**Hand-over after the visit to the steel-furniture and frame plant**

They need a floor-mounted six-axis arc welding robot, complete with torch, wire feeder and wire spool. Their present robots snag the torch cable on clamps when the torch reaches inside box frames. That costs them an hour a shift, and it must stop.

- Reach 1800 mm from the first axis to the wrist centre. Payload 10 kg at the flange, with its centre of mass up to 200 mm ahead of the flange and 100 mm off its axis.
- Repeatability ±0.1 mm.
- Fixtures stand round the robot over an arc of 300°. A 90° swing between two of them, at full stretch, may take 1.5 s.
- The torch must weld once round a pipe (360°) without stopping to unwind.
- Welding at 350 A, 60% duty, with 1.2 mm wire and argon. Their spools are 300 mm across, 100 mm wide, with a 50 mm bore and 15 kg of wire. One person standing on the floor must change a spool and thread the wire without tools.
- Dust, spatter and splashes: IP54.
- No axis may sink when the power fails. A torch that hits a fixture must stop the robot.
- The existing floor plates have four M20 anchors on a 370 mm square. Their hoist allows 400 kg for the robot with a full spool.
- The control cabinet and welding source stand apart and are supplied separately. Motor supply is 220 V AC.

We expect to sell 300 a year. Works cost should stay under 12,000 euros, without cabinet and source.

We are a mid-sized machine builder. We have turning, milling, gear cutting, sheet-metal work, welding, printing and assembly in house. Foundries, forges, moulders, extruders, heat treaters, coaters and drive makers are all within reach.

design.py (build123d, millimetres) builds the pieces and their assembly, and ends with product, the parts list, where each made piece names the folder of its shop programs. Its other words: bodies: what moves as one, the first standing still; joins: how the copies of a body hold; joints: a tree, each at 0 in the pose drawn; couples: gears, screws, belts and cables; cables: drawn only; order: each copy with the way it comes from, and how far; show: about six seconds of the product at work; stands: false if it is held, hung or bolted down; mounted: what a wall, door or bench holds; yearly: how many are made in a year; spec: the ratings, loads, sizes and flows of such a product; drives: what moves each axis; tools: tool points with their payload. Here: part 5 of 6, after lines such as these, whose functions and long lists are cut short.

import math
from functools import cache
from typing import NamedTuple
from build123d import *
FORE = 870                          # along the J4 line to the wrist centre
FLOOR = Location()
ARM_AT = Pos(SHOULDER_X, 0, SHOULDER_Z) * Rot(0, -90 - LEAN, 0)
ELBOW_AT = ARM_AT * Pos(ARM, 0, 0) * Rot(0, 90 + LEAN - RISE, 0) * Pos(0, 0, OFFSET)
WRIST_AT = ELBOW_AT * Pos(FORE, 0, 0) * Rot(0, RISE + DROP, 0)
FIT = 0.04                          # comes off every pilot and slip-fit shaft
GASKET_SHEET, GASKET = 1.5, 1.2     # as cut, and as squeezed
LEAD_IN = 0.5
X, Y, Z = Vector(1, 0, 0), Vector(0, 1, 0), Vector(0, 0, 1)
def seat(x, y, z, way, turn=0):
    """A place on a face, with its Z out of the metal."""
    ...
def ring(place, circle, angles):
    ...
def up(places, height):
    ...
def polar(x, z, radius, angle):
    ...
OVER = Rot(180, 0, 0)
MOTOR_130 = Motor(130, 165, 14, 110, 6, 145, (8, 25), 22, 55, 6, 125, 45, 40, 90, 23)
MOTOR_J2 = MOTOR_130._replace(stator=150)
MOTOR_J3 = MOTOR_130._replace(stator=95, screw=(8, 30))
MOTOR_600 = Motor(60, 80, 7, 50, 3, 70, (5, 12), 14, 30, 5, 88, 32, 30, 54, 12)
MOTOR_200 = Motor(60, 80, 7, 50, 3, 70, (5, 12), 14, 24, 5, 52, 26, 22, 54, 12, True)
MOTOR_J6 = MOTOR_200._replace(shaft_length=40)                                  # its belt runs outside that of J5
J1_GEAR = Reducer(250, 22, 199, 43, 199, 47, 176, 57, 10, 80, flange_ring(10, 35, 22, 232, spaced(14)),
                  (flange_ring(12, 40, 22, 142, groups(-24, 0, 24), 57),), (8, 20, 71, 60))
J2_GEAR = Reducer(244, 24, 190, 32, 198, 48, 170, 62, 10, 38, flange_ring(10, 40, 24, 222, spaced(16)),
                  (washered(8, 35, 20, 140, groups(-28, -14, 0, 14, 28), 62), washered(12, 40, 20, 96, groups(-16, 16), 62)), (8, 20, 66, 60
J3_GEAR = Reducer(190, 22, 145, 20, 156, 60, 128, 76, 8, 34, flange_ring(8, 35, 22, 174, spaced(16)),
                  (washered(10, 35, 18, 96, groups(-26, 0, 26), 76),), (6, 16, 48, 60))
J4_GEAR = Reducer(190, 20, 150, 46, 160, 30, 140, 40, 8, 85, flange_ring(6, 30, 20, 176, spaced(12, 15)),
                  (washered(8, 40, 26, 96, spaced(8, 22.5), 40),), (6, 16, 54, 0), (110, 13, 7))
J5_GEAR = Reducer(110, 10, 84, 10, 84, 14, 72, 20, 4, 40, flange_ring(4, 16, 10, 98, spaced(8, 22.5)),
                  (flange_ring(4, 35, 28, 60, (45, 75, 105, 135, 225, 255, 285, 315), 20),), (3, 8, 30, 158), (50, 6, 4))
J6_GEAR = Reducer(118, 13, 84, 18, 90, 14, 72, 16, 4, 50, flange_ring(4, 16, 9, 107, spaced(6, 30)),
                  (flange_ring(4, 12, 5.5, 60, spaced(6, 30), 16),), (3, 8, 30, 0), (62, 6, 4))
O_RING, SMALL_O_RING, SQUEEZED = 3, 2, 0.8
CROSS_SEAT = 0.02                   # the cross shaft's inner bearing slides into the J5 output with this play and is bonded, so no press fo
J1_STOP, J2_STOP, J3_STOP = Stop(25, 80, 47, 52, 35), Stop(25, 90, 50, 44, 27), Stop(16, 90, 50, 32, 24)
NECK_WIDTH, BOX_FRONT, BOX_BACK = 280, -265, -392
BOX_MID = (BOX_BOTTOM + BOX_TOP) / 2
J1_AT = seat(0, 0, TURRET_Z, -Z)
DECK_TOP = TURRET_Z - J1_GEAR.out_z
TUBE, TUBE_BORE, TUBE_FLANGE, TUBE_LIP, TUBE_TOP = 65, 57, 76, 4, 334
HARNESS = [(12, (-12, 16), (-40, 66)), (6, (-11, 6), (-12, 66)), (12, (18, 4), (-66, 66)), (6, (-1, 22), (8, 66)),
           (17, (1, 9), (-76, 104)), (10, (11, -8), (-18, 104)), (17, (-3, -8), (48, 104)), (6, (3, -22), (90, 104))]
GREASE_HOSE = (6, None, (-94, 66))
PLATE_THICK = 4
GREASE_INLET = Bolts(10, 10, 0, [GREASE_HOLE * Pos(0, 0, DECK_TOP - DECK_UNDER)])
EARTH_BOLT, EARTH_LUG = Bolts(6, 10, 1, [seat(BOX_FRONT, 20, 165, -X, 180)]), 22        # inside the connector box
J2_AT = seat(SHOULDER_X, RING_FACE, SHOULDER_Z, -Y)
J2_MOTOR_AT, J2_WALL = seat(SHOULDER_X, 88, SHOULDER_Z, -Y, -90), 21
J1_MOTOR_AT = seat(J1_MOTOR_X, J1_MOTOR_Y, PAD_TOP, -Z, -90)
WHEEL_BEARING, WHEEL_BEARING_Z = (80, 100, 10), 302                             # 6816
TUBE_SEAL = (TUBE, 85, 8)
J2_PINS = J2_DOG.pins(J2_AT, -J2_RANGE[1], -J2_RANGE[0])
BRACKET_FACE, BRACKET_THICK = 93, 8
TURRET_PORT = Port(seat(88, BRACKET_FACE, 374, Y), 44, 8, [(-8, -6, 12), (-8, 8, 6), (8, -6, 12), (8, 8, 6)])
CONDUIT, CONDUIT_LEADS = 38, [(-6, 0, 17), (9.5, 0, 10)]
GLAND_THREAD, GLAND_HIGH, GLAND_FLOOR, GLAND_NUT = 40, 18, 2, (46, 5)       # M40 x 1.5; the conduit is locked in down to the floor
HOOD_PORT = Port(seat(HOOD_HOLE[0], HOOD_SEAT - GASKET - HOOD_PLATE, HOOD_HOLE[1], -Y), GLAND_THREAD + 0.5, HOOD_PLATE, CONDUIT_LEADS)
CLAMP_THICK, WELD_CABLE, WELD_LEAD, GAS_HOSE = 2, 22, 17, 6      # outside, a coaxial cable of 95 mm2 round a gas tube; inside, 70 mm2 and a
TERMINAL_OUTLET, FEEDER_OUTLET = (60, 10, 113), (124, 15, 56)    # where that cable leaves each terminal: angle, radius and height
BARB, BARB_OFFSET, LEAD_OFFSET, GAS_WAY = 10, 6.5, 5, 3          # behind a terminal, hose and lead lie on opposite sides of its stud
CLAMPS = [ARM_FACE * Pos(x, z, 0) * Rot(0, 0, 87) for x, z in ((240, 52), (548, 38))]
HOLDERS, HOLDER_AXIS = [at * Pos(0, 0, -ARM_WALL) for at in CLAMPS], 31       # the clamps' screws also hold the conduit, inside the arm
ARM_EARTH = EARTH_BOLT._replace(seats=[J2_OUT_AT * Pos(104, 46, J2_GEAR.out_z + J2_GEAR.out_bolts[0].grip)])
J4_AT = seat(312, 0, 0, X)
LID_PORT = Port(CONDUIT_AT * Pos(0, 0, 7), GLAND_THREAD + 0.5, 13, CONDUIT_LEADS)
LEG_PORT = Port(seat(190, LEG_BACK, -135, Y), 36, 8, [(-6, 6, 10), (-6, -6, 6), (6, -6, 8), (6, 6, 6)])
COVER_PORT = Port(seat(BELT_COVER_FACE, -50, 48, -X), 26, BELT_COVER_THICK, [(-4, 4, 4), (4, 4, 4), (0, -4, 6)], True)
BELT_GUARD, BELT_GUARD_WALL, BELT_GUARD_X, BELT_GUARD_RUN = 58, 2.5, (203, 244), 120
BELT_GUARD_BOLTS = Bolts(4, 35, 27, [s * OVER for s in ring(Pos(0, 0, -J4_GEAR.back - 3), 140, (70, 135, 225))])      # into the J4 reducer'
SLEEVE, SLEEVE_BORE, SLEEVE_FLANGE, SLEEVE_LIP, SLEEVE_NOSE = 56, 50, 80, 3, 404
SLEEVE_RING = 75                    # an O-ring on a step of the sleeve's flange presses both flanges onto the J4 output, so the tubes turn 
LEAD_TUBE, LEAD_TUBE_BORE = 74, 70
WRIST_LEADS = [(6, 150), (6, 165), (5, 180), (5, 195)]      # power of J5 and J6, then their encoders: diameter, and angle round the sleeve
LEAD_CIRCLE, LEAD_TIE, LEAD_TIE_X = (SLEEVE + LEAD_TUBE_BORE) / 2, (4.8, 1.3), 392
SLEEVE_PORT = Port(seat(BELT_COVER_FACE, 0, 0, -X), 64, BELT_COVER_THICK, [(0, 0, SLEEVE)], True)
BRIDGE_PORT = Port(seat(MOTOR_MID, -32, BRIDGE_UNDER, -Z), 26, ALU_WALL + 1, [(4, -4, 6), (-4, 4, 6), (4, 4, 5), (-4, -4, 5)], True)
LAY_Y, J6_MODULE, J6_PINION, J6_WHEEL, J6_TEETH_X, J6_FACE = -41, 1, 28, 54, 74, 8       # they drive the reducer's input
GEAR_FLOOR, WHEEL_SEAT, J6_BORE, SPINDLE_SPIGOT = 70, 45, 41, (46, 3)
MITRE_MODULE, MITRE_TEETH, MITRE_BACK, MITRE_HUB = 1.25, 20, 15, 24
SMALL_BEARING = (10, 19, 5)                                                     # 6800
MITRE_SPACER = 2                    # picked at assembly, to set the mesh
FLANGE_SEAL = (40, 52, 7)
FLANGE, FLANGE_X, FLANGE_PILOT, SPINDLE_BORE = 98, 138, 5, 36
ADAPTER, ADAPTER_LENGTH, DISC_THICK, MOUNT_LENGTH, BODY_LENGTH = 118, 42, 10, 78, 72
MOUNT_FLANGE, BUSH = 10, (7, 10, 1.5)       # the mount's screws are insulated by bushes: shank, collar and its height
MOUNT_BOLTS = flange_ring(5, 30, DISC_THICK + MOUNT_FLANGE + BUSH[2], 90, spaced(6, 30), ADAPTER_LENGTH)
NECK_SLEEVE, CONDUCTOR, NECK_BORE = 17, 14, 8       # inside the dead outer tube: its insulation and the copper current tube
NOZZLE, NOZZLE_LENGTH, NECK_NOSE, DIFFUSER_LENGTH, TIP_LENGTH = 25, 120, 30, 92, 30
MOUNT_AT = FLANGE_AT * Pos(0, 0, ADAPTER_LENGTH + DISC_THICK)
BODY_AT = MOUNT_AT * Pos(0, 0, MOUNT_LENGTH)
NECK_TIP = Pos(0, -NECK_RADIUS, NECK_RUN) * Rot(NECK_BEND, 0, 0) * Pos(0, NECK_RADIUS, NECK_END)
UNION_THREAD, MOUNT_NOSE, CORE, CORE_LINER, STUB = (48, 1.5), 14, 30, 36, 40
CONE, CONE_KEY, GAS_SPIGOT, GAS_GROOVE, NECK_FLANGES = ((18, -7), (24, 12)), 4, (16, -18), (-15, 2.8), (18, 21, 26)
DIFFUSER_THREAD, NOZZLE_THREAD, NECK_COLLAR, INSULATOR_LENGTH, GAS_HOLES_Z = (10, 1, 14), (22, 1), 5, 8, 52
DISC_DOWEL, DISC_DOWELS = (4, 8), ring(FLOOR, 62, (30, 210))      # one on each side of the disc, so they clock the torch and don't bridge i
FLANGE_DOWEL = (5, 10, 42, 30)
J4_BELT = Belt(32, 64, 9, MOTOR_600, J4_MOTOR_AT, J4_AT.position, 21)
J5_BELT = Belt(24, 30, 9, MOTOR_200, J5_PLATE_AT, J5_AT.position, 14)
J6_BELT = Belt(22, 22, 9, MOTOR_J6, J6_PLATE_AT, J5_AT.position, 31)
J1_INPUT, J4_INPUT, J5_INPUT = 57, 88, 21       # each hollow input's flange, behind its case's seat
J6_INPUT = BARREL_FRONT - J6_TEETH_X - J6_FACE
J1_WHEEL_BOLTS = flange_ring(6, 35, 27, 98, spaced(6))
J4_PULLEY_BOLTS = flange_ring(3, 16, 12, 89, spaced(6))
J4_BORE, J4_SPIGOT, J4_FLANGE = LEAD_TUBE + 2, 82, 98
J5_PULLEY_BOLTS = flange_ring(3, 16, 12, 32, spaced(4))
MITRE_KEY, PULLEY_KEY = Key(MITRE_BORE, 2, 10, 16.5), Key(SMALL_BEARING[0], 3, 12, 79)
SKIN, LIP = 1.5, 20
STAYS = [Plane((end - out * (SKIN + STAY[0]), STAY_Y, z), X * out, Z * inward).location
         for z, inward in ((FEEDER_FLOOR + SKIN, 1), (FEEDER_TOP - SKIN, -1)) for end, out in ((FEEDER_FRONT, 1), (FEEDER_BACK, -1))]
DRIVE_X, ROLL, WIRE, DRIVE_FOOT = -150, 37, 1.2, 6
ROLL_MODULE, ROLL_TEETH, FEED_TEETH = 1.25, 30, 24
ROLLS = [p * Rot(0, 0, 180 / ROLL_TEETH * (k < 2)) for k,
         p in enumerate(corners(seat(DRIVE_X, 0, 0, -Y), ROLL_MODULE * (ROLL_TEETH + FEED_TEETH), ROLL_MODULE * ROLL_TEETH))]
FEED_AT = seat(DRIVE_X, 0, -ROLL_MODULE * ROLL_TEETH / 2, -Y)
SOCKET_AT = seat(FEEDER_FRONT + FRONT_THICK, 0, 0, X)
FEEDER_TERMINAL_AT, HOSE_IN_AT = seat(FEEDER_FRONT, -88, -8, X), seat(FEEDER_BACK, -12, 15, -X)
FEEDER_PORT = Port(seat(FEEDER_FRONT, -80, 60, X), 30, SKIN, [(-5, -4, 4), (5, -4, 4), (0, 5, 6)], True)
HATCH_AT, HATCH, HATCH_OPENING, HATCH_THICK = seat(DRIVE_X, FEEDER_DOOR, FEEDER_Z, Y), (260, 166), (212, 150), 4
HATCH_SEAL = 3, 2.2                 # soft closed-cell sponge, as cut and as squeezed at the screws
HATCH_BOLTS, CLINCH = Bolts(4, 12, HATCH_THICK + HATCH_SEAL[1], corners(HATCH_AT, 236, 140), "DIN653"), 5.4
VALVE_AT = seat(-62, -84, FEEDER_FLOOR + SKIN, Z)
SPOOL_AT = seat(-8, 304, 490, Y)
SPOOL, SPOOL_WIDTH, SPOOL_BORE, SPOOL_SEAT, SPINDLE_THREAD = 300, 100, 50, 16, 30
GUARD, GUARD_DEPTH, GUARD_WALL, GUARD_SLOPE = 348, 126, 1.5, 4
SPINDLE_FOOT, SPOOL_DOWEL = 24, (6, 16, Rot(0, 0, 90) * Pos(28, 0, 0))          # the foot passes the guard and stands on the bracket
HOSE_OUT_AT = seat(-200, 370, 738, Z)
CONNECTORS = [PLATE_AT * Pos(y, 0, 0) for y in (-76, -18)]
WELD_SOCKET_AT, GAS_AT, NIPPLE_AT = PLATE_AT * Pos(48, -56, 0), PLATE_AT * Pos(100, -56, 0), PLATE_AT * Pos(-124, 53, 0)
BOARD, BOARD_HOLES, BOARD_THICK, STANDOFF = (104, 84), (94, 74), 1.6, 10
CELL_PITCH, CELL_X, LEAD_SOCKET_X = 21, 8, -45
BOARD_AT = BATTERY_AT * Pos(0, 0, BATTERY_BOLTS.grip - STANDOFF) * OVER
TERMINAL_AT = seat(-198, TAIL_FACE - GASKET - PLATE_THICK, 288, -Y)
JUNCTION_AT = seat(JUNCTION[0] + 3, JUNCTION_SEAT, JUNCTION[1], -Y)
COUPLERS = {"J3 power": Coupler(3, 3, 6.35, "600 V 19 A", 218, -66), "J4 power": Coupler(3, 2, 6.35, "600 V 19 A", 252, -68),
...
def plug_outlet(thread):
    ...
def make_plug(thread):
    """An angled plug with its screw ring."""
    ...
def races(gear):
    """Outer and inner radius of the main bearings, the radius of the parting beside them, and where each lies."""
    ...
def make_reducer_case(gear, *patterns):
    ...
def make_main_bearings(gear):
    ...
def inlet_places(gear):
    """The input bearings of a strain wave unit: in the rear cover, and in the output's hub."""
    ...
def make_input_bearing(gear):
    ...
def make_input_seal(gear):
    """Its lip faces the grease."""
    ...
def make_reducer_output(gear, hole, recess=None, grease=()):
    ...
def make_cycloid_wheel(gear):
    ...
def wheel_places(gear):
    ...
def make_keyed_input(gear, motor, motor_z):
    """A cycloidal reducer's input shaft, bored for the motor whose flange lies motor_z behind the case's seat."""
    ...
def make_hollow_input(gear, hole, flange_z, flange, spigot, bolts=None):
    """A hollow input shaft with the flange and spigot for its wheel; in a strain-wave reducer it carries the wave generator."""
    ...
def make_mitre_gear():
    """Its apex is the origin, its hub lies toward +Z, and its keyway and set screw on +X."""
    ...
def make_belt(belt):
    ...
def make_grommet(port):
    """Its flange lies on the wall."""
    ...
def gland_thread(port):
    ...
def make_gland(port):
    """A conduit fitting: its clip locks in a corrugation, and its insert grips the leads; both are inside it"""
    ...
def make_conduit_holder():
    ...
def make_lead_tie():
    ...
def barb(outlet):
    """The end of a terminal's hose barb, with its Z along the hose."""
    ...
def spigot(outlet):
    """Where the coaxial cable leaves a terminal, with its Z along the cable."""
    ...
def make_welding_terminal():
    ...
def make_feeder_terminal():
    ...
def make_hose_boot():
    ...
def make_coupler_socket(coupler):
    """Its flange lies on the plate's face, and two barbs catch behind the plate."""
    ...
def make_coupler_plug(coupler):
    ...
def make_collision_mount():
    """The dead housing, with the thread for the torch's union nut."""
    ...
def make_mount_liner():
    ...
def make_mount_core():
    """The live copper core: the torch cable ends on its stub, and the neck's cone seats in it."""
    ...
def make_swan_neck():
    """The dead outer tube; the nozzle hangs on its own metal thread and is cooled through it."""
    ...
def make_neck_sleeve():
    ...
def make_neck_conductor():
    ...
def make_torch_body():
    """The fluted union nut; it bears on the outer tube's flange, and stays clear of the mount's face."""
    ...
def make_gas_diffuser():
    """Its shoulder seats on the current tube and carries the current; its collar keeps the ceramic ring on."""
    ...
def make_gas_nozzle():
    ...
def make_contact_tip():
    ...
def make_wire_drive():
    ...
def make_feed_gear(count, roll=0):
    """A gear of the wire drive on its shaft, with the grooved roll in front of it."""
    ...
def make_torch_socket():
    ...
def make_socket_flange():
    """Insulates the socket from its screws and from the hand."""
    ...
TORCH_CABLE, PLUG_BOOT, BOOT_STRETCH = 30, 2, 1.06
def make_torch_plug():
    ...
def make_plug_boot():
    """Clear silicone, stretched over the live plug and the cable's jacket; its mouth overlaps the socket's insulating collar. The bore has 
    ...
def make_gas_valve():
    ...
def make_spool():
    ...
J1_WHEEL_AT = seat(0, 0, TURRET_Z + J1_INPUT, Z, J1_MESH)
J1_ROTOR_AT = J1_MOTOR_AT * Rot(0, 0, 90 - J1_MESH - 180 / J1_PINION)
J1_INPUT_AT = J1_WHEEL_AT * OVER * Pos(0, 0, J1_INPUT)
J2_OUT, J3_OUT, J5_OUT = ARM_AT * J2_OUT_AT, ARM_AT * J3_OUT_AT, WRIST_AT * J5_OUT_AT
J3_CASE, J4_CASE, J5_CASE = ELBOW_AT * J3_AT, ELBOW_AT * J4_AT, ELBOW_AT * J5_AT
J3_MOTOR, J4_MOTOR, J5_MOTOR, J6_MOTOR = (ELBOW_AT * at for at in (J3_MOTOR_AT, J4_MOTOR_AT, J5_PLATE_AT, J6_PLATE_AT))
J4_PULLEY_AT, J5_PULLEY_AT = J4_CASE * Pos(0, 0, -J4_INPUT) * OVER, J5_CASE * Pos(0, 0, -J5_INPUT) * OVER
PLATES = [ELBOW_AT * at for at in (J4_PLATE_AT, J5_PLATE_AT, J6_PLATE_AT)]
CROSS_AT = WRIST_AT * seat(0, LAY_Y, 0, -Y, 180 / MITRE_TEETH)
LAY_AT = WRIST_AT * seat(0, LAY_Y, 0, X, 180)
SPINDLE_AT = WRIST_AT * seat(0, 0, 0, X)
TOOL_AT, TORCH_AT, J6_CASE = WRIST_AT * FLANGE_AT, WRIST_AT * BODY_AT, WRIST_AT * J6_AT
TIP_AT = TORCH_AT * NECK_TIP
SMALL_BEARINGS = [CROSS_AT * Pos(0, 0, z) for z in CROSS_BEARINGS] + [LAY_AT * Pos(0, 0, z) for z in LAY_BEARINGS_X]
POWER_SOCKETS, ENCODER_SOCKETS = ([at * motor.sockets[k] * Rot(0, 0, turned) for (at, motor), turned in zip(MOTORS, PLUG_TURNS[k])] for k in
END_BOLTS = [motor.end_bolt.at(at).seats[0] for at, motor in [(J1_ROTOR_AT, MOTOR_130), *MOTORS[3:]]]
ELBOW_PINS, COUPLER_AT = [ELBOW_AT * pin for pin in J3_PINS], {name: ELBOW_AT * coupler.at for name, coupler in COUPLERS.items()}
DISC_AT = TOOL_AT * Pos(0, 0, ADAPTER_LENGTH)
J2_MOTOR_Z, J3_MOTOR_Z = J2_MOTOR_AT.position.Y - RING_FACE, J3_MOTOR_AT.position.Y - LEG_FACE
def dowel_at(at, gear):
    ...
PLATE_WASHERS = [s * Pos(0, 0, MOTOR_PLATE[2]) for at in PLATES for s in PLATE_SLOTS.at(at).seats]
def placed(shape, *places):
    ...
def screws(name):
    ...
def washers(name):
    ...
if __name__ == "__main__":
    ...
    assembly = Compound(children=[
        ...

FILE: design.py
        J1_INPUT_AT * make_hollow_input(J1_GEAR, TUBE + 2, J1_INPUT, 110, (76 - FIT, 3), J1_WHEEL_BOLTS),  # J1 reducer input-1
        *placed(make_main_bearings(J1_GEAR), *(J1_AT * Pos(0, 0, z) for z in races(J1_GEAR)[4])),  # J1 main bearing
        *placed(make_cycloid_wheel(J1_GEAR), *(J1_AT * p for p in wheel_places(J1_GEAR))),  # J1 cycloid wheel
        J1_AT * Pos(0, 0, SQUEEZED * O_RING / 2) * make_o_ring(J1_GEAR.pilot + 5),  # J1 O-ring-1
        J1_WHEEL_AT * make_j1_wheel(),  # J1 wheel-1
        Pos(0, 0, WHEEL_BEARING_Z) * make_inner_ring(WHEEL_BEARING),  # Wheel bearing inner ring-1
        Pos(0, 0, WHEEL_BEARING_Z) * make_outer_ring(WHEEL_BEARING),  # Wheel bearing outer ring-1
        Pos(0, 0, WHEEL_BEARING_Z + WHEEL_BEARING[2] + 2) * make_lip_seal(*TUBE_SEAL),  # Tube seal-1
        FLOOR * make_turret(),  # Turret-1
        J1_ROTOR_AT * make_j1_pinion(),  # J1 pinion-1
        J1_MOTOR_AT * make_stator(MOTOR_130),  # J1 motor stator-1
        J1_MOTOR_AT * make_brake(MOTOR_130),  # J1 motor brake-1
        J1_MOTOR_AT * make_encoder(MOTOR_130),  # J1 motor encoder-1
        J1_ROTOR_AT * make_rotor(MOTOR_130),  # J1 motor rotor-1
        J2_MOTOR_AT * make_stator(MOTOR_J2),  # J2 motor stator-1
        J2_MOTOR_AT * make_brake(MOTOR_J2),  # J2 motor brake-1
        J2_MOTOR_AT * make_encoder(MOTOR_J2),  # J2 motor encoder-1
        J2_MOTOR_AT * make_rotor(MOTOR_J2),  # J2 motor rotor-1
        *placed(make_o_ring(MOTOR_130.pilot, SMALL_O_RING), *up([J1_MOTOR_AT, J2_MOTOR_AT, J3_MOTOR], SQUEEZED * SMALL_O_RING / 2)),  # Motor O-ring
        J2_AT * make_reducer_case(J2_GEAR),  # J2 reducer case-1
        J2_OUT * make_reducer_output(J2_GEAR, 0),  # J2 reducer output-1
        J2_MOTOR_AT * Pos(0, 0, J2_MOTOR_Z) * make_keyed_input(J2_GEAR, MOTOR_J2, J2_MOTOR_Z),  # J2 reducer input-1
        *placed(make_main_bearings(J2_GEAR), *(J2_AT * Pos(0, 0, z) for z in races(J2_GEAR)[4])),  # J2 main bearing
        *placed(make_cycloid_wheel(J2_GEAR), *(J2_OUT * p for p in wheel_places(J2_GEAR))),  # J2 cycloid wheel
        J2_AT * Pos(0, 0, SQUEEZED * O_RING / 2) * make_o_ring(J2_GEAR.pilot + 5),  # J2 O-ring-1
        *placed(make_stop_pin(J2_STOP), *J2_PINS),  # J2 stop pin
        *placed(make_stop_sleeve(J2_STOP), *J2_PINS),  # J2 stop sleeve
        *placed(make_stop_pin(J3_STOP), *ELBOW_PINS),  # Stop pin
        *placed(make_stop_sleeve(J3_STOP), *ELBOW_PINS),  # Stop sleeve
        *placed(make_diamond_pin(J1_GEAR), dowel_at(J1_AT, J1_GEAR), dowel_at(J2_OUT, J2_GEAR)),  # Large dowel
        TAIL_PLATE_AT * make_tail_plate(),  # Tail plate-1
        TAIL_GASKET_AT * make_tail_gasket(),  # Tail gasket-1
        TERMINAL_AT * make_welding_terminal(),  # Welding terminal-1
        HOOD_SEAT_AT * make_hood_gasket(),  # Hood gasket-1
        HOOD_SEAT_AT * Pos(0, 0, GASKET) * make_hood_plate(),  # Hood plate-1
        HOOD_PORT.at * make_gland(HOOD_PORT),  # Hood gland-1
        TURRET_PORT.at * make_grommet(TURRET_PORT),  # Turret grommet-1
        BRACKET_AT * make_spool_bracket(),  # Spool bracket-1
        *placed(make_spool_rib(), *SPOOL_RIBS),  # Spool rib
        SPOOL_AT * SPOOL_DOWEL[2] * Pos(0, 0, GUARD_WALL - SPOOL_DOWEL[1] / 2) * make_dowel(*SPOOL_DOWEL[:2]),  # Spool dowel-1
        SPOOL_AT * GUARD_TURN * make_spool_guard(),  # Spool guard-1
        SPOOL_AT * make_spool_spindle(),  # Spool spindle-1
        SPOOL_AT * Pos(0, 0, SPOOL_SEAT) * make_spool(),  # Wire spool-1
        SPOOL_AT * washer(SPINDLE_THREAD + 1, *BRAKE_WASHER, SPOOL_END),  # Brake washer-1
        SPOOL_AT * Pos(0, 0, BRAKE_PLATE_Z) * make_brake_plate(),  # Brake plate-1
        SPOOL_AT * Pos(0, 0, BRAKE_PLATE_Z + BRAKE_PLATE) * make_spool_nut(),  # Spool nut-1
        *placed(make_hose_boot(), HOSE_OUT_AT, ELBOW_AT * HOSE_IN_AT),  # Hose boot
        ARM_AT * make_lower_arm(),  # Lower arm-1
        *placed(make_cable_clamp(), *(ARM_AT * at * Pos(-CLAMP_HOLE, 0, 0) for at in CLAMPS)),  # Cable clamp
        *placed(washer(WELD_CABLE, 2 * (CLAMP_EYE + LINER_SQUEEZE), LINER_LENGTH, -LINER_LENGTH / 2, 0.6), *(ARM_AT * eye for eye in CLAMP_EYES)),  # Clamp liner
        *placed(make_conduit_holder(), *(ARM_AT * at for at in HOLDERS)),  # Conduit holder
        J3_CASE * make_reducer_case(J3_GEAR),  # J3 reducer case-1
        J3_OUT * make_reducer_output(J3_GEAR, 0),  # J3 reducer output-1
        J3_CASE * make_keyed_input(J3_GEAR, MOTOR_J3, J3_MOTOR_Z),  # J3 reducer input-1
        *placed(make_main_bearings(J3_GEAR), *(J3_CASE * Pos(0, 0, z) for z in races(J3_GEAR)[4])),  # J3 main bearing
        *placed(make_cycloid_wheel(J3_GEAR), *(J3_OUT * p for p in wheel_places(J3_GEAR))),  # J3 cycloid wheel
        J3_CASE * Pos(0, 0, SQUEEZED * O_RING / 2) * make_o_ring(J3_GEAR.pilot + 5),  # J3 O-ring-1
        *placed(make_diamond_pin(J3_GEAR), dowel_at(J3_OUT, J3_GEAR), dowel_at(J4_CASE, J4_GEAR)),  # Dowel
        ELBOW_AT * make_elbow(),  # Elbow-1
        J3_MOTOR * make_stator(MOTOR_J3),  # J3 motor stator-1
        J3_MOTOR * make_brake(MOTOR_J3),  # J3 motor brake-1
        J3_MOTOR * make_encoder(MOTOR_J3),  # J3 motor encoder-1
        J3_MOTOR * make_rotor(MOTOR_J3),  # J3 motor rotor-1
        J4_CASE * make_reducer_case(J4_GEAR, BELT_GUARD_BOLTS),  # J4 reducer case-1
        J4_CASE * make_reducer_output(J4_GEAR, LEAD_TUBE + 0.2),  # J4 reducer output-1
        J4_CASE * make_hollow_input(J4_GEAR, J4_BORE, J4_INPUT, J4_FLANGE, (J4_SPIGOT - FIT, 3), J4_PULLEY_BOLTS),  # J4 reducer input-1
        J4_CASE * Pos(0, 0, races(J4_GEAR)[4][0]) * make_main_bearings(J4_GEAR),  # J4 crossed roller bearing-1
        *placed(make_input_bearing(J4_GEAR), *(J4_CASE * p for p in inlet_places(J4_GEAR))),  # J4 input bearing
        J4_CASE * make_input_seal(J4_GEAR),  # J4 input seal-1
        J4_PULLEY_AT * make_j4_pulley(),  # J4 pulley-1
        J4_MOTOR * make_stator(MOTOR_600),  # J4 motor stator-1
        J4_MOTOR * make_brake(MOTOR_600),  # J4 motor brake-1
        J4_MOTOR * make_encoder(MOTOR_600),  # J4 motor encoder-1
        J4_MOTOR * make_rotor(MOTOR_600),  # J4 motor rotor-1

        J4_MOTOR * make_j4_motor_pulley(),  # J4 motor pulley-1
        J4_MOTOR * make_belt(J4_BELT),  # J4 belt-1
        ELBOW_AT * make_belt_guard(),  # Belt guard-1
        *placed(make_motor_plate(), *PLATES),  # Motor plate
        *placed(washer(5.3, 10, 1, 0, 0), *PLATE_WASHERS),  # Washer
        *placed(make_end_washer(), *up(END_BOLTS, LEAD_IN)),  # End washer
        ELBOW_AT * BELT_COVER_AT * make_belt_cover(),  # Belt cover-1
        ELBOW_AT * BELT_GASKET_AT * make_belt_gasket(),  # Belt gasket-1
        ELBOW_AT * make_junction_lid(),  # Junction lid-1
        ELBOW_AT * LID_GASKET_AT * make_lid_gasket(),  # Lid gasket-1
        ELBOW_AT * JUNCTION_AT * make_junction_plate(),  # Junction plate-1
        COUPLER_AT["J3 power"] * make_coupler_socket(COUPLERS["J3 power"]),  # J3 power lead socket-1
        COUPLER_AT["J3 power"] * make_coupler_plug(COUPLERS["J3 power"]),  # J3 power lead plug-1
        COUPLER_AT["J4 power"] * make_coupler_socket(COUPLERS["J4 power"]),  # J4 power lead socket-1
        COUPLER_AT["J4 power"] * make_coupler_plug(COUPLERS["J4 power"]),  # J4 power lead plug-1
        COUPLER_AT["J3 encoder"] * make_coupler_socket(COUPLERS["J3 encoder"]),  # J3 encoder lead socket-1
        COUPLER_AT["J3 encoder"] * make_coupler_plug(COUPLERS["J3 encoder"]),  # J3 encoder lead plug-1
        COUPLER_AT["J4 encoder"] * make_coupler_socket(COUPLERS["J4 encoder"]),  # J4 encoder lead socket-1
        COUPLER_AT["J4 encoder"] * make_coupler_plug(COUPLERS["J4 encoder"]),  # J4 encoder lead plug-1
        COUPLER_AT["Wrist power"] * make_coupler_socket(COUPLERS["Wrist power"]),  # Wrist power lead socket-1
        COUPLER_AT["Wrist power"] * make_coupler_plug(COUPLERS["Wrist power"]),  # Wrist power lead plug-1
        COUPLER_AT["Wrist encoder"] * make_coupler_socket(COUPLERS["Wrist encoder"]),  # Wrist encoder lead socket-1
        COUPLER_AT["Wrist encoder"] * make_coupler_plug(COUPLERS["Wrist encoder"]),  # Wrist encoder lead plug-1
        COUPLER_AT["Feeder"] * make_coupler_socket(COUPLERS["Feeder"]),  # Feeder lead socket-1
        COUPLER_AT["Feeder"] * make_coupler_plug(COUPLERS["Feeder"]),  # Feeder lead plug-1
        ELBOW_AT * LID_PORT.at * make_gland(LID_PORT),  # Conduit gland-1
        *placed(make_nut(GLAND_THREAD, *GLAND_NUT), *(at * port.at * Pos(0, 0, -port.wall) * OVER for at, port in ((FLOOR, HOOD_PORT), (ELBOW_AT, LID_PORT)))),  # Gland nut
        ELBOW_AT * LEG_PORT.at * make_grommet(LEG_PORT),  # Leg grommet-1
        ELBOW_AT * COVER_PORT.at * make_grommet(COVER_PORT),  # Cover grommet-1
        ELBOW_AT * SLEEVE_PORT.at * make_grommet(SLEEVE_PORT),  # Sleeve grommet-1
        ELBOW_AT * FEEDER_PORT.at * make_grommet(FEEDER_PORT),  # Feeder grommet-1
        ELBOW_AT * BRIDGE_PORT.at * make_grommet(BRIDGE_PORT),  # Bridge grommet-1
        J4_CASE * make_bore_sleeve(),  # Bore sleeve-1
        J4_CASE * Pos(0, 0, J4_GEAR.out_z + 2 * SLEEVE_LIP - SQUEEZED * SMALL_O_RING / 2) * make_o_ring(SLEEVE_RING, SMALL_O_RING),  # Sleeve O-ring-1
        J4_CASE * make_lead_tube(),  # Lead tube-1
        ELBOW_AT * seat(LEAD_TIE_X, 0, 0, X) * make_lead_tie(),  # Lead tie-1
        ELBOW_AT * make_forearm(),  # Forearm-1
        ELBOW_AT * COVER_GASKET_AT * make_cover_gasket(),  # Cover gasket-1
        ELBOW_AT * make_forearm_cover(),  # Forearm cover-1
        ELBOW_AT * make_motor_cover(),  # Motor cover-1
        ELBOW_AT * MOTOR_GASKET_AT * make_motor_gasket(),  # Motor gasket-1
        J5_MOTOR * make_stator(MOTOR_200),  # J5 motor stator-1
        J5_MOTOR * make_brake(MOTOR_200),  # J5 motor brake-1
        J5_MOTOR * make_encoder(MOTOR_200),  # J5 motor encoder-1
        J5_MOTOR * make_rotor(MOTOR_200),  # J5 motor rotor-1
        J5_MOTOR * make_j5_motor_pulley(),  # J5 motor pulley-1
        J5_MOTOR * make_belt(J5_BELT),  # J5 belt-1
        J6_MOTOR * make_stator(MOTOR_J6),  # J6 motor stator-1
        J6_MOTOR * make_brake(MOTOR_J6),  # J6 motor brake-1
        J6_MOTOR * make_encoder(MOTOR_J6),  # J6 motor encoder-1
        J6_MOTOR * make_rotor(MOTOR_J6),  # J6 motor rotor-1
        J6_MOTOR * make_j6_motor_pulley(),  # J6 motor pulley-1
        J6_MOTOR * make_belt(J6_BELT),  # J6 belt-1
        *placed(make_plug(MOTOR_130.socket), *POWER_SOCKETS[:3]),  # Large power plug
        *placed(make_plug(12), *POWER_SOCKETS[3:]),  # Small power plug
        *placed(make_plug(12), *ENCODER_SOCKETS),  # Encoder plug
        J5_CASE * make_reducer_case(J5_GEAR),  # J5 reducer case-1
        J5_OUT * make_reducer_output(J5_GEAR, 16.5, [(SMALL_BEARING[1] + CROSS_SEAT, 13)]),  # J5 reducer output-1
        J5_CASE * make_hollow_input(J5_GEAR, 16, J5_INPUT, J5_GEAR.core, (22 - FIT, 2), J5_PULLEY_BOLTS),  # J5 reducer input-1
        J5_CASE * Pos(0, 0, races(J5_GEAR)[4][0]) * make_main_bearings(J5_GEAR),  # J5 crossed roller bearing-1
        *placed(make_input_bearing(J5_GEAR), *(J5_CASE * p for p in inlet_places(J5_GEAR))),  # J5 input bearing
        J5_CASE * make_input_seal(J5_GEAR),  # J5 input seal-1
        *placed(make_diamond_pin(J5_GEAR), dowel_at(J5_OUT, J5_GEAR), dowel_at(J6_CASE, J6_GEAR)),  # Small dowel
        J5_PULLEY_AT * make_j5_pulley(),  # J5 pulley-1
        CROSS_AT * make_cross_shaft(),  # Cross shaft-1
        CROSS_AT * make_j6_pulley(),  # J6 pulley-1
        *placed(make_mitre_gear(), CROSS_AT, LAY_AT),  # Mitre gear
        *placed(make_key(MITRE_KEY), CROSS_AT * MITRE_KEY.floor, LAY_AT * MITRE_KEY.floor),  # Mitre key
        *placed(washer(SMALL_BEARING[0] + 0.1, 12.5, MITRE_SPACER, MITRE_HUB - MITRE_SPACER, 0.1), CROSS_AT, LAY_AT),  # Mitre spacer
        CROSS_AT * PULLEY_KEY.floor * make_key(PULLEY_KEY),  # Pulley key-1
        *placed(make_inner_ring(SMALL_BEARING), *SMALL_BEARINGS),  # Small bearing inner ring
        *placed(make_outer_ring(SMALL_BEARING), *SMALL_BEARINGS),  # Small bearing outer ring
        WRIST_AT * make_wrist_housing(),  # Wrist housing-1
        LAY_AT * make_lay_shaft(),  # Lay shaft-1
        J6_CASE * make_reducer_case(J6_GEAR),  # J6 reducer case-1
        J6_CASE * make_reducer_output(J6_GEAR, SPINDLE_SPIGOT[0]),  # J6 reducer output-1
        J6_CASE * make_hollow_input(J6_GEAR, J6_BORE, J6_INPUT, J6_GEAR.core, (WHEEL_SEAT, J6_FACE)),  # J6 reducer input-1
        J6_CASE * Pos(0, 0, races(J6_GEAR)[4][0]) * make_main_bearings(J6_GEAR),  # J6 crossed roller bearing-1
        *placed(make_input_bearing(J6_GEAR), *(J6_CASE * p for p in inlet_places(J6_GEAR))),  # J6 input bearing
        J6_CASE * make_input_seal(J6_GEAR),  # J6 input seal-1
        SPINDLE_AT * make_spindle(),  # Spindle-1
        SPINDLE_AT * Rot(0, 0, 180 / J6_WHEEL) * make_j6_wheel(),  # J6 wheel-1
        SPINDLE_AT * Pos(0, 0, SEAL_X + FLANGE_SEAL[2]) * OVER * make_lip_seal(*FLANGE_SEAL),  # Flange seal-1
        ring(TOOL_AT, 2 * FLANGE_DOWEL[2], [FLANGE_DOWEL[3]])[0] * Pos(0, 0, -FLANGE_DOWEL[1] / 2) * make_dowel(*FLANGE_DOWEL[:2]),  # Tool dowel-1
        TOOL_AT * make_torch_adapter(),  # Torch adapter-1
        DISC_AT * make_insulating_disc(),  # Insulating disc-1
        *placed(make_dowel(*DISC_DOWEL), *(DISC_AT * p * Pos(0, 0, z - DISC_DOWEL[1] / 2) for p, z in zip(DISC_DOWELS, (0, DISC_THICK)))),  # Disc dowel
        WRIST_AT * MOUNT_AT * make_collision_mount(),  # Collision mount-1
        *placed(make_bush(), *up(MOUNT_BOLTS.at(TOOL_AT).heads, -BUSH[2])),  # Insulating bush
        TORCH_AT * make_mount_liner(),  # Mount liner-1
        TORCH_AT * make_mount_core(),  # Mount core-1
        TORCH_AT * Pos(0, 0, GAS_GROOVE[0] + GAS_GROOVE[1] / 2) * make_o_ring(GAS_SPIGOT[0] - 2 * SMALL_O_RING, SMALL_O_RING),  # Torch O-ring-1
        TORCH_AT * make_torch_body(),  # Torch body-1
        TORCH_AT * make_swan_neck(),  # Swan neck-1
        TORCH_AT * make_neck_sleeve(),  # Neck sleeve-1
        TORCH_AT * make_neck_conductor(),  # Neck conductor-1
        TIP_AT * washer(CONDUCTOR - 0.3, 20.5, INSULATOR_LENGTH, NECK_NOSE),  # Nozzle insulator-1
        TIP_AT * make_gas_diffuser(),  # Gas diffuser-1
        TIP_AT * Pos(0, 0, DIFFUSER_LENGTH) * make_contact_tip(),  # Contact tip-1
        TIP_AT * Pos(0, 0, NECK_COLLAR) * make_gas_nozzle(),  # Gas nozzle-1
        ELBOW_AT * SHELF_AT * make_feeder_shelf(),  # Feeder shelf-1
        ELBOW_AT * PAD_AT * make_feeder_insulator(),  # Feeder insulator-1
        ELBOW_AT * FLOOR_AT * make_feeder_floor(),  # Feeder floor-1
        ELBOW_AT * HOOD_AT * make_feeder_hood(),  # Feeder hood-1
        ELBOW_AT * DOOR_AT * make_feeder_door(),  # Feeder door-1
        *placed(make_feeder_stay(), *(ELBOW_AT * at for at in STAYS)),  # Feeder stay
        ELBOW_AT * HATCH_AT * Pos(0, 0, (HATCH_SEAL[1] - HATCH_SEAL[0]) / 2) * make_hatch_gasket(),  # Hatch gasket-1
        ELBOW_AT * HATCH_AT * Pos(0, 0, HATCH_SEAL[1]) * make_feeder_hatch(),  # Feeder hatch-1
        *placed(make_clinch_nut(), *(s * OVER for s in up(HATCH_BOLTS.at(ELBOW_AT).seats, -SKIN))),  # Clinch nut
        ELBOW_AT * FRONT_AT * make_front_plate(),  # Front plate-1
        ELBOW_AT * make_wire_drive(),  # Wire drive-1
        ELBOW_AT * FEED_AT * make_feed_gear(FEED_TEETH),  # Feed pinion-1
        *placed(make_feed_gear(ROLL_TEETH, ROLL), *(ELBOW_AT * p for p in ROLLS[:2])),  # Feed roll
        *placed(make_feed_gear(ROLL_TEETH, ROLL), *(ELBOW_AT * p for p in ROLLS[:1:-1])),  # Pressure roll
        ELBOW_AT * VALVE_AT * make_gas_valve(),  # Gas valve-1
        ELBOW_AT * SOCKET_AT * make_torch_socket(),  # Torch socket-1
        ELBOW_AT * SOCKET_AT * make_socket_flange(),  # Socket flange-1
        ELBOW_AT * SOCKET_AT * make_torch_plug(),  # Torch plug-1
        ELBOW_AT * SOCKET_AT * make_plug_boot(),  # Plug boot-1
        ELBOW_AT * FEEDER_TERMINAL_AT * make_feeder_terminal(),  # Feeder terminal-1
        *placed(make_nut(20, 30, 6), *(at * Pos(0, 0, -t - 6) for at, t in ((WELD_SOCKET_AT, PLATE_THICK), (TERMINAL_AT, PLATE_THICK), (ELBOW_AT * FEEDER_TERMINAL_AT, SKIN)))),  # Large lock nut
        *placed(make_nut(12, 18, 6), *(at * Pos(0, 0, -t - 6) for at, t in ((GAS_AT, PLATE_THICK), (HOSE_OUT_AT, BRACKET_THICK), (ELBOW_AT * HOSE_IN_AT, SKIN), (NIPPLE_AT, PLATE_THICK)))),  # Lock nut
        *washers("J2 outer"),  # J2 outer washer
        *washers("J2 inner"),  # J2 inner washer
        *washers("J3 output"),  # J3 output washer
        *washers("J4 output"),  # J4 output washer
        *screws("J1 wheel screw"),  # J1 wheel screw
        *screws("J1 case screw"),  # J1 case screw
        *screws("J1 output screw"),  # J1 output screw
        *screws("J1 motor screw"),  # J1 motor screw
        *screws("J2 case screw"),  # J2 case screw
        *screws("J2 motor screw"),  # J2 motor screw
        *screws("J2 outer screw"),  # J2 outer screw
        *screws("J2 inner screw"),  # J2 inner screw
        *screws("Turret grease plug"),  # Turret grease plug
        *screws("J3 case screw"),  # J3 case screw
        *screws("J3 motor screw"),  # J3 motor screw
        *screws("J3 output screw"),  # J3 output screw
        *screws("Elbow grease plug"),  # Elbow grease plug
        *screws("J4 case screw"),  # J4 case screw
        *screws("J4 output screw"),  # J4 output screw
        *screws("J4 pulley screw"),  # J4 pulley screw
        *screws("J4 motor screw"),  # J4 motor screw
        *screws("J4 plate screw"),  # J4 plate screw
        *screws("Belt cover screw"),  # Belt cover screw
        *screws("Belt guard screw"),  # Belt guard screw
        *screws("Terminal screw"),  # Terminal screw
        *screws("Lid screw"),  # Lid screw
        *screws("J5 case screw"),  # J5 case screw
        *screws("J5 output screw"),  # J5 output screw
        *screws("J5 pulley screw"),  # J5 pulley screw
        *screws("J5 motor screw"),  # J5 motor screw
        *screws("J6 motor screw"),  # J6 motor screw
        *screws("Wrist plate screw"),  # Wrist plate screw
        *screws("Cover screw"),  # Cover screw
        *screws("Motor cover screw"),  # Motor cover screw
        *screws("Pulley set screw"),  # Pulley set screw
        *screws("Mitre set screw"),  # Mitre set screw
        *screws("Shaft end screw"),  # Shaft end screw
        *screws("Cap screw"),  # Cap screw
        *screws("J6 output screw"),  # J6 output screw
        *screws("Mitre plug"),  # Mitre plug
        *screws("Wrist grease plug"),  # Wrist grease plug
        *screws("Adapter screw"),  # Adapter screw
        *screws("Mount screw"),  # Mount screw
        *screws("Shelf screw"),  # Shelf screw
        *screws("Insulator screw"),  # Insulator screw
        *screws("Drive screw"),  # Drive screw
        *screws("Valve screw"),  # Valve screw
        *screws("Front plate screw"),  # Front plate screw
        *screws("Socket screw"),  # Socket screw
        *screws("Door screw"),  # Door screw
        *screws("Stay screw"),  # Stay screw
        *screws("Hatch screw"),  # Hatch screw
        *screws("Floor screw"),  # Floor screw
        *screws("Clamp screw"),  # Clamp screw
        *screws("Hood screw"),  # Hood screw
        *screws("Tail plate screw"),  # Tail plate screw
        *screws("Bracket screw"),  # Bracket screw
        *screws("Spindle screw"),  # Spindle screw
        *screws("Earth screw"),  # Earth screw
        *screws("Arm earth screw"),  # Arm earth screw
        *screws("Bottom cover screw"),  # Bottom cover screw
        *screws("Grip screw"),  # Grip screw
        *screws("Battery hatch screw"),  # Battery hatch screw
        *screws("Box screw"),  # Box screw
        *screws("Connector screw"),  # Connector screw
        *screws("Board screw"),  # Board screw
        *screws("Connector plate screw"),  # Connector plate screw
    ])


# ---------------------------------------------------------------- cables
FRAMES = {"base": FLOOR, "turret": FLOOR, "lower arm": ARM_AT, "elbow": ELBOW_AT, "forearm": ELBOW_AT, "wrist": WRIST_AT, "flange": WRIST_AT}


def on(body, *points):
    return [(body, (FRAMES[body] * Pos(p)).position) for p in points]


def cable(d, finish, stations):
    return {"d": d, "finish": finish,
            "through": [[body, [round(v, 2) for v in tuple(at)], [round(v, 4) for v in tuple(heading.normalized())]] for body, at, heading in stations]}


def laid(d, finish, *runs):
    """A cable that is laid from corner to corner and bent at each to 3.2 diameters."""
    points = [p for run in runs for p in run]
    stations = [(*points[0], points[1][1] - points[0][1])]
    for (_, before), (body, here), (following, after) in zip(points, points[1:], points[2:]):
        into, out = (here - before).normalized(), (after - here).normalized()
        reach = 3.2 * d * math.tan(math.radians(into.get_angle(out)) / 2)
        if (here - into * reach - stations[-1][1]).dot(into) > d / 2:
            stations.append((body, here - into * reach, into))
        if reach > 1:
            stations.append((following, here + out * reach, out))
    body, end = points[-1]
    heading = (end - points[-2][1]).normalized()
    if (end - stations[-1][1]).dot(heading) < d / 2:
        stations.pop()
    return cable(d, finish, stations + [(body, end, heading)])


def hung(d, finish, *runs):
    """A cable that hangs in free curves and is straight where it is held; the first and the last point only give its ends their direction."""
    points = [p for run in runs for p in run]
    steps = [b[1] - a[1] for a, b in zip(points, points[1:])]

    def between(*pair):
        held = min(pair, key=lambda step: step.length)
        return held if held.length < LINER_LENGTH + 1 else pair[0].normalized() + pair[1].normalized()

    headings = [steps[0], *map(between, steps[1:-2], steps[2:-1]), steps[-1]]
    return cable(d, finish, [(*p, heading) for p, heading in zip(points[1:-1], headings)])


def to_plug(body, socket, thread, straight):
    return [(body, (socket * plug_outlet(thread) * Pos(0, 0, z)).position) for z in (straight, 0)]


def leaving(body, place, straight):
    """Straight out along a place's Z."""
    return on(body, *((place * Pos(0, 0, z)).position for z in (0, straight)))


def through_neck(lead, start, loop, beyond):
    """From the connector plate to the grip in the base's neck, in a service loop that lets the plate come 100 out."""
    (_, _, (y, z)), (out, *turns, into) = lead, loop
    return on("base", start, (start[0] + out, *start[1:]), *turns, (GRIP_FRONT_AT.position.X - into, y, z), (GRIP_BACK_AT.position.X + beyond, y, z))


def up_the_tube(k, finish, start, beyond, sag, low, top, *runs):
    """A cable of the harness: it sags in a loose loop under the deck and rises through the J1 tube."""
    d, (x, y), _ = HARNESS[k]
    return laid(d, finish, through_neck(HARNESS[k], start, SERVICE_LOOPS[k], beyond), on("base", sag, (x, y, low), (x, y, DECK_TOP)), on("turret", (x, y, top)), *runs)


def connector_pin(k, z):
    return BOX_BACK + 13, CONNECTORS[k].position.Y, BOX_MID + z


def behind(fitting_at):
    return tuple((fitting_at * Pos(0, 0, -18)).position)


def stud(terminal_at, outlet):
    """Where the welding lead ends behind a terminal, beside its barb."""
    return terminal_at * Rot(0, 0, outlet[0]) * Pos(LEAD_OFFSET, 0, -18) * OVER


def from_socket(name, straight, x=0, z=0):
    """From the back of a socket in the junction plate into the elbow's head."""
    return leaving("elbow", COUPLERS[name].at * Pos(x, z, -COUPLERS[name].length) * OVER, straight)


def tail(name, d, x, z, out, turns, into):
    """From the end of a harness in the lid's gland to its plug, long enough for the lid to stand 100 off."""
    start, plug_back = LID_PORT.at * Pos(x, z, -gland_thread(LID_PORT)) * OVER, COUPLERS[name].at * Pos(0, 0, COUPLERS[name].length)
    return laid(d, SIGNAL if "encoder" in name else LEAD, leaving("elbow", start, out), on("elbow", *turns), leaving("elbow", plug_back, into)[::-1])


def via(body, port, k, inside, outside):
    """Straight through one hole of a grommet, from inside out."""
    return on(body, *((port.at * Pos(*port.leads[k][:2], z)).position for z in (-inside, outside)))


def through_leg(k, finish, start, turns, inside, *runs):
    """Under the belt guard, down the leg and out of its port."""
    d = LEG_PORT.leads[k][2]
    return laid(d, finish, start, on("elbow", *turns), via("elbow", LEG_PORT, k, LEG_PORT.wall + inside, 3 + 3.2 * d), *runs)


def wrist_lead(k, finish, start, loop, into, rise, socket):
    """It hangs in a loop behind the belt guard, runs between sleeve and lead tube, and rises through the bridge between the two motors."""
    (d, angle), (onward, corner, under), mouth_x = WRIST_LEADS[k], rise, BELT_GUARD_X[0] - 1
    y, z = polar(0, 0, LEAD_CIRCLE / 2, angle)
    below = (BRIDGE_PORT.at * Pos(*BRIDGE_PORT.leads[k][:2], under)).position
    outlet = (ELBOW_AT.inverse() * socket * plug_outlet(12)).position
    return laid(d, finish, start, on("elbow", *loop),
                on("forearm", (mouth_x - into, y, z), (J4_AT.position.X, y, z), (SLEEVE_NOSE + onward, y, z), corner, below, (below.X, below.Y, outlet.Z), (below.X, outlet.Y, outlet.Z), outlet))


def feeder_lead(k, along, *points):
    """Out of the belt cover and into the feeder."""
    (y, z, d), socket = COVER_PORT.leads[k], COUPLERS["Feeder"]
    start = from_socket("Feeder", (COVER_PORT.at * Pos(y, 0, 0)).position.Y - socket.at.position.Y - socket.length, along, -z)
    return laid(d, LEAD, start, via("elbow", COVER_PORT, k, 0, 14 + d)[1:], via("elbow", FEEDER_PORT, k, 24, 30)[::-1], on("elbow", *points))


def coaxial(finish, *runs):
    """The welding cable, and the gas tube that is its core."""
    return hung(WELD_CABLE, finish, *runs), hung(GAS_HOSE, HOSE, *runs)


def down_the_torch(d, finish, *places):
    return cable(d, finish, [("flange", (WRIST_AT * p).position, (WRIST_AT * p).z_axis.direction) for p in places])


LEAD, SIGNAL, HOSE, EARTH = "black rubber", "#3c4046 rubber", "#2f5fa8 plastic", "#9ab820 plastic"
HOOD_MOUTH, LID_MOUTH = ([(port.at * Pos(0, 0, z)).position for z in (-50, GLAND_FLOOR)] for port in (HOOD_PORT, LID_PORT))
WELD_OUT, WELD_IN = ([(at * spigot(outlet) * Pos(0, 0, z)).position for z in (-50, 0)] for at, outlet in ((TERMINAL_AT, TERMINAL_OUTLET), (FEEDER_TERMINAL_AT, FEEDER_OUTLET)))
IN_HOLDERS = [(at * Pos(0, k * CLAMP_WIDTH / 2, -HOLDER_AXIS)).position for at in HOLDERS for k in (1, -1)]
IN_CLAMPS = [(eye * Pos(0, 0, k * LINER_LENGTH / 2)).position for eye in CLAMP_EYES for k in (1, -1)]
WIRE_OUT, WIRE_IN = HOSE_OUT_AT.position, HOSE_IN_AT.position
VALVE = VALVE_AT.position
EARTH_END, ARM_EARTH_END = ([(bolt.seats[0] * Pos(EARTH_LUG + x, 0, 3)).position for x in (run, 0)] for bolt, run in ((EARTH_BOLT, 54), (ARM_EARTH, 16)))
# Each service loop in the connector box: its straight run from the plate, its two corners, and its straight run into the grip
SERVICE_LOOPS = [(33, (-329, -117, 171), (-330, 35, 139), 28), (34, (-377, 38, 120), (-313, 33, 104), 44), (50, (-361, 17, 166), (-341, -124, 205), 38),
                 (57, (-333, 61, 99), (-297, 47, 50), 19), (121, (-367, 58, 217), (-369, 43, 25), 35), (33, (-348, 66, 79), (-300, 68, 164), 32),
                 (93, (-377, 193, 100), (-377, 30, 14), 24), (55, (-290, 35, 199), (-281, 63, 140), 35), (44, (-377, -92, 14), (-319, -44, 57), 14)]
TIP_SEAT = BODY_AT * NECK_TIP * Pos(0, 0, DIFFUSER_LENGTH - 8)

# Electrics. The cabinet is left out: 220 V AC, 4 kVA, six servo drivers, a feeder driver, a 24 V 10 A supply and a two-channel safety relay.
# Rails: motor phases from the drivers' 310 V bus, peak 30 A (J1), 35 A (J2), 17 A (J3), 12 A (J4), on the harness connector's twelve 40 A contacts, and 5 A (J5, J6);
#   24 V for six brakes (3.4 A, a relay output of each driver), the feeder motor (3.5 A, feeder driver) and the gas valve (0.2 A, a relay output): with the phases
#   of J5 and J6 they take 22 of its 24 contacts of 10 A, and earth goes by its frame;
#   5 V 1 A for six absolute encoders (RS-485 to their drivers) and the 24 V collision switch (a safety input), on 44 of the signal connector's 72 contacts;
#   3.6 V from the battery board to the encoders' counters, joined in the signal connector; 350 A at 60% duty from the welding source through the welding socket.
# J1 and J2 each have a power and brake lead (4 x 2.5 + 2 x 0.75 mm2, 12 across) and an encoder lead (3 pairs, 6 across) from the connectors.
# J3 to J6 and the feeder share a power harness (30 cores and the lower arm's earth, 17 across) and a signal harness (12 pairs, 10 across), which run in the conduit to the elbow's lid and part
#   there into seven tails of single cores in braid. Each tail has a latching plug of its own size, so none fits another's socket: J3 power (4 x 1.5 + 2 x 0.5), J4 power
#   (4 x 0.75 + 2 x 0.25), wrist power (twice 4 x 0.5 + 2 x 0.25), feeder (motor, gas valve and collision switch, 24 V), and the encoders of J3, J4 and the wrist (3, 3, 6 pairs).
# From the sockets go leads to J3 (10 across), J4 (8), J5 and J6 (6), their encoders (6 and 5), the gas valve, the collision switch (by the torch socket and cable) and the feeder motor.
# Argon comes by a hose to the welding terminal, goes on in the core of the coaxial welding cable to the feeder terminal, and by hoses through the valve to the torch socket.
# Every power lead earths its motor, and with it the link that carries it; base and lower arm have earth leads of their own. The wrist housing holds nothing electric.
# The welding circuit is insulated from arm and feeder case, and from the torch's mount, nut and outer tube.
# The stop buttons on cabinet and pendant, the gate switch and the collision switch open the safety relay: it cuts the drivers' contactor, drops the brakes and ends the arc.
CABLES = [
    # The conduit is locked in both glands and both holders; each of its free loops is longer than its joint draws it out to.
    hung(CONDUIT, "#303234 plastic", on("turret", *HOOD_MOUTH, (69, -132, 368), (92, -213, 404), (140, -246, 476)),
         on("lower arm", (8, -213, 28), (110, -158, 25), *IN_HOLDERS, (665, -161, 16)),
         on("elbow", (-7, -212, -179), (40, -254, -108), (131, -254, -66), (188, -209, -49), *LID_MOUTH[::-1])),
    # The welding cable's loop to the first clamp is longer than the 725 that J2 draws it out to.
    *coaxial("#303234 rubber", on("turret", *WELD_OUT, (-126, -240, 352), (31, -365, 412), (138, -336, 530)),
             on("lower arm", (88, -227, 67), *IN_CLAMPS, (675, -192, 64)),
             on("elbow", (-76, -203, -95), (-73, -213, 29), (-23, -193, 88), (45, -147, 75), *WELD_IN[::-1])),
    hung(14, LEAD, on("turret", WIRE_OUT, WIRE_OUT + Z * 190, (-262, 386, 996), (-404, 430, 975), (-872, 562, 809), (-1107, 529, 717)),
         on("elbow", (-1097, 356, 60), (-1055, 202, 74), (-941, 93, 70), (-741, 4, 32), WIRE_IN - X * 190, WIRE_IN)),
    # The torch cable bows out of the forearm's open side, so it is longer than the 900 that the straight wrist needs.
    laid(TORCH_CABLE, LEAD, on("elbow", (124, 0, 0), (300, 0, 0)),
         on("forearm", (445, 0, 0), (700, 74, 54), (FORE, 0, 0)), on("flange", (FLANGE_X + ADAPTER_LENGTH + DISC_THICK - STUB, 0, 0))),

    up_the_tube(0, LEAD, connector_pin(0, -44), 24, (-117, -41, 103), 59, 428, via("turret", TURRET_PORT, 0, 30, 53), on("turret", (37, 170, 425)),
                to_plug("turret", POWER_SOCKETS[0], MOTOR_130.socket, 20)),
    up_the_tube(1, SIGNAL, connector_pin(1, -44), 12, (-158, -8, 69), 99, 371, via("turret", TURRET_PORT, 1, 20, 22),
                on("turret", (0, 150, 466)), to_plug("turret", ENCODER_SOCKETS[0], 12, 11)),
    up_the_tube(2, LEAD, connector_pin(0, -30), 24, (-92, -56, 43), 59, 351, via("turret", TURRET_PORT, 2, 36, 20), to_plug("turret", POWER_SOCKETS[1], MOTOR_J2.socket, 33)),
    up_the_tube(3, SIGNAL, connector_pin(1, -32), 12, (-86, 27, 81), 96, 344, via("turret", TURRET_PORT, 3, 17, 7),
                on("turret", (151, 279, 490)), to_plug("turret", ENCODER_SOCKETS[1], 12, 22)),
    up_the_tube(4, LEAD, connector_pin(0, -10), 39, (-61, -23, 52), 72, 353, on("turret", (41, -24, 369)), via("turret", HOOD_PORT, 0, 28, GLAND_FLOOR)),
    up_the_tube(5, SIGNAL, connector_pin(1, -15), 18, (-131, -23, 123), 81, 344, via("turret", HOOD_PORT, 1, 43, GLAND_FLOOR)),
    up_the_tube(6, LEAD, behind(WELD_SOCKET_AT), 39, (-145, 24, 87), 113, 328, on("turret", (-23, -58, 398), (-180, -43, 309), stud(TERMINAL_AT, TERMINAL_OUTLET).position)),
    up_the_tube(7, HOSE, behind(GAS_AT), 12, (-126, 9, 123), 119, 348, on("turret", (-15, -57, 346), (-131, -36, 330)), leaving("turret", TERMINAL_AT * barb(TERMINAL_OUTLET), 38)[::-1]),
    laid(GREASE_HOSE[0], "#d8d8da plastic", through_neck(GREASE_HOSE, behind(NIPPLE_AT), SERVICE_LOOPS[-1], 12),
         on("base", *((GREASE_INLET.seats[0] * Pos(0, 0, z)).position for z in (62, 16)))),
    # The battery lead lets the hatch come 150 out.
    laid(3, SIGNAL, leaving("base", BOARD_AT * Pos(LEAD_SOCKET_X, 0, BOARD_THICK), 12), on("base", (-380, 64, 87), (-318, 62, 148)),
         leaving("base", seat(*connector_pin(1, 31), X), 19)[::-1]),
    laid(4, EARTH, leaving("base", seat(*connector_pin(0, 30), X), 36), on("base", (-299, -110, 206), *EARTH_END)),
    laid(4, EARTH, on("lower arm", (176, -147, 42), (176, -104, 48), *ARM_EARTH_END)),     # a core of the power harness, led out of the conduit
    *(laid(d, finish, via("elbow", LID_PORT, k, gland_thread(LID_PORT), GLAND_FLOOR)[::-1]) for k, ((_, _, d), finish) in enumerate(zip(CONDUIT_LEADS, (LEAD, SIGNAL)))),
    tail("J3 power", 6, -10, -3.5, 43, [(206, -99, 4), (237, -112, -18)], 34), tail("J4 power", 5, -2.5, -4, 27, [(213, -93, -25), (228, -129, -20)], 16),
    tail("Wrist power", 6, -2.5, 3.5, 22, [(257, -104, -43), (235, -123, -2)], 24), tail("Feeder", 5, -10, 4, 38, [(224, -134, 9), (232, -131, 31)], 32),
    tail("J3 encoder", 4, 11, -2.5, 43, [(176, -97, -44), (212, -131, -22)], 9), tail("J4 encoder", 4, 11, 2.5, 20, [(187, -136, 31), (213, -109, 26)], 20),
    tail("Wrist encoder", 4, 7, 0, 15, [(243, -103, -24), (243, -113, 24)], 23),
    through_leg(0, LEAD, from_socket("J3 power", 24), [(221, 3, -84), (218, 44, -97)], 28, on("elbow", (194, 172, -128)), to_plug("elbow", POWER_SOCKETS[2], MOTOR_J3.socket, 41)),
    through_leg(1, SIGNAL, from_socket("J3 encoder", 5), [(211, -14, -64), (226, 44, -87)], 10, on("elbow", (132, 191, -126)), to_plug("elbow", ENCODER_SOCKETS[2], 12, 14)),
    through_leg(2, LEAD, from_socket("J4 power", 22), [(252, 18, -83), (227, 61, -104)], 16, on("elbow", (262, 135, -72)), to_plug("elbow", POWER_SOCKETS[3], 12, 21)),
    through_leg(3, SIGNAL, from_socket("J4 encoder", 15), [(229, -41, -84), (233, 38, -96)], 17, on("elbow", (228, 126, -116)), to_plug("elbow", ENCODER_SOCKETS[3], 12, 8)),
    # The loops of the wrist leads are 230 or more long; J4 winds at most 190 of that round the sleeve. From there on the leads turn with the forearm.
    wrist_lead(0, LEAD, from_socket("Wrist power", 36, -11, 3), [(179, -70, -87), (206, -11, -70), (164, -69, 9)], 8, (70, (489, -31, 21), 22), POWER_SOCKETS[4]),
    wrist_lead(1, LEAD, from_socket("Wrist power", 30, -11, -3), [(203, -69, -71), (172, -8, -53), (167, -59, -7)], 11, (0, (428, -34, 7), 17), POWER_SOCKETS[5]),
    wrist_lead(2, SIGNAL, from_socket("Wrist encoder", 29, -2), [(160, -70, -40), (207, -72, -71), (193, -33, -61)], 42, (8, (453, -41, 3), 18), ENCODER_SOCKETS[4]),
    wrist_lead(3, SIGNAL, from_socket("Wrist encoder", 15, -9), [(171, -35, -9), (198, -69, -92), (184, -20, -83)], 13, (6, (481, -20, 12), 14), ENCODER_SOCKETS[5]),
    feeder_lead(0, -4, VALVE + Z * 116, VALVE + Z * 56),
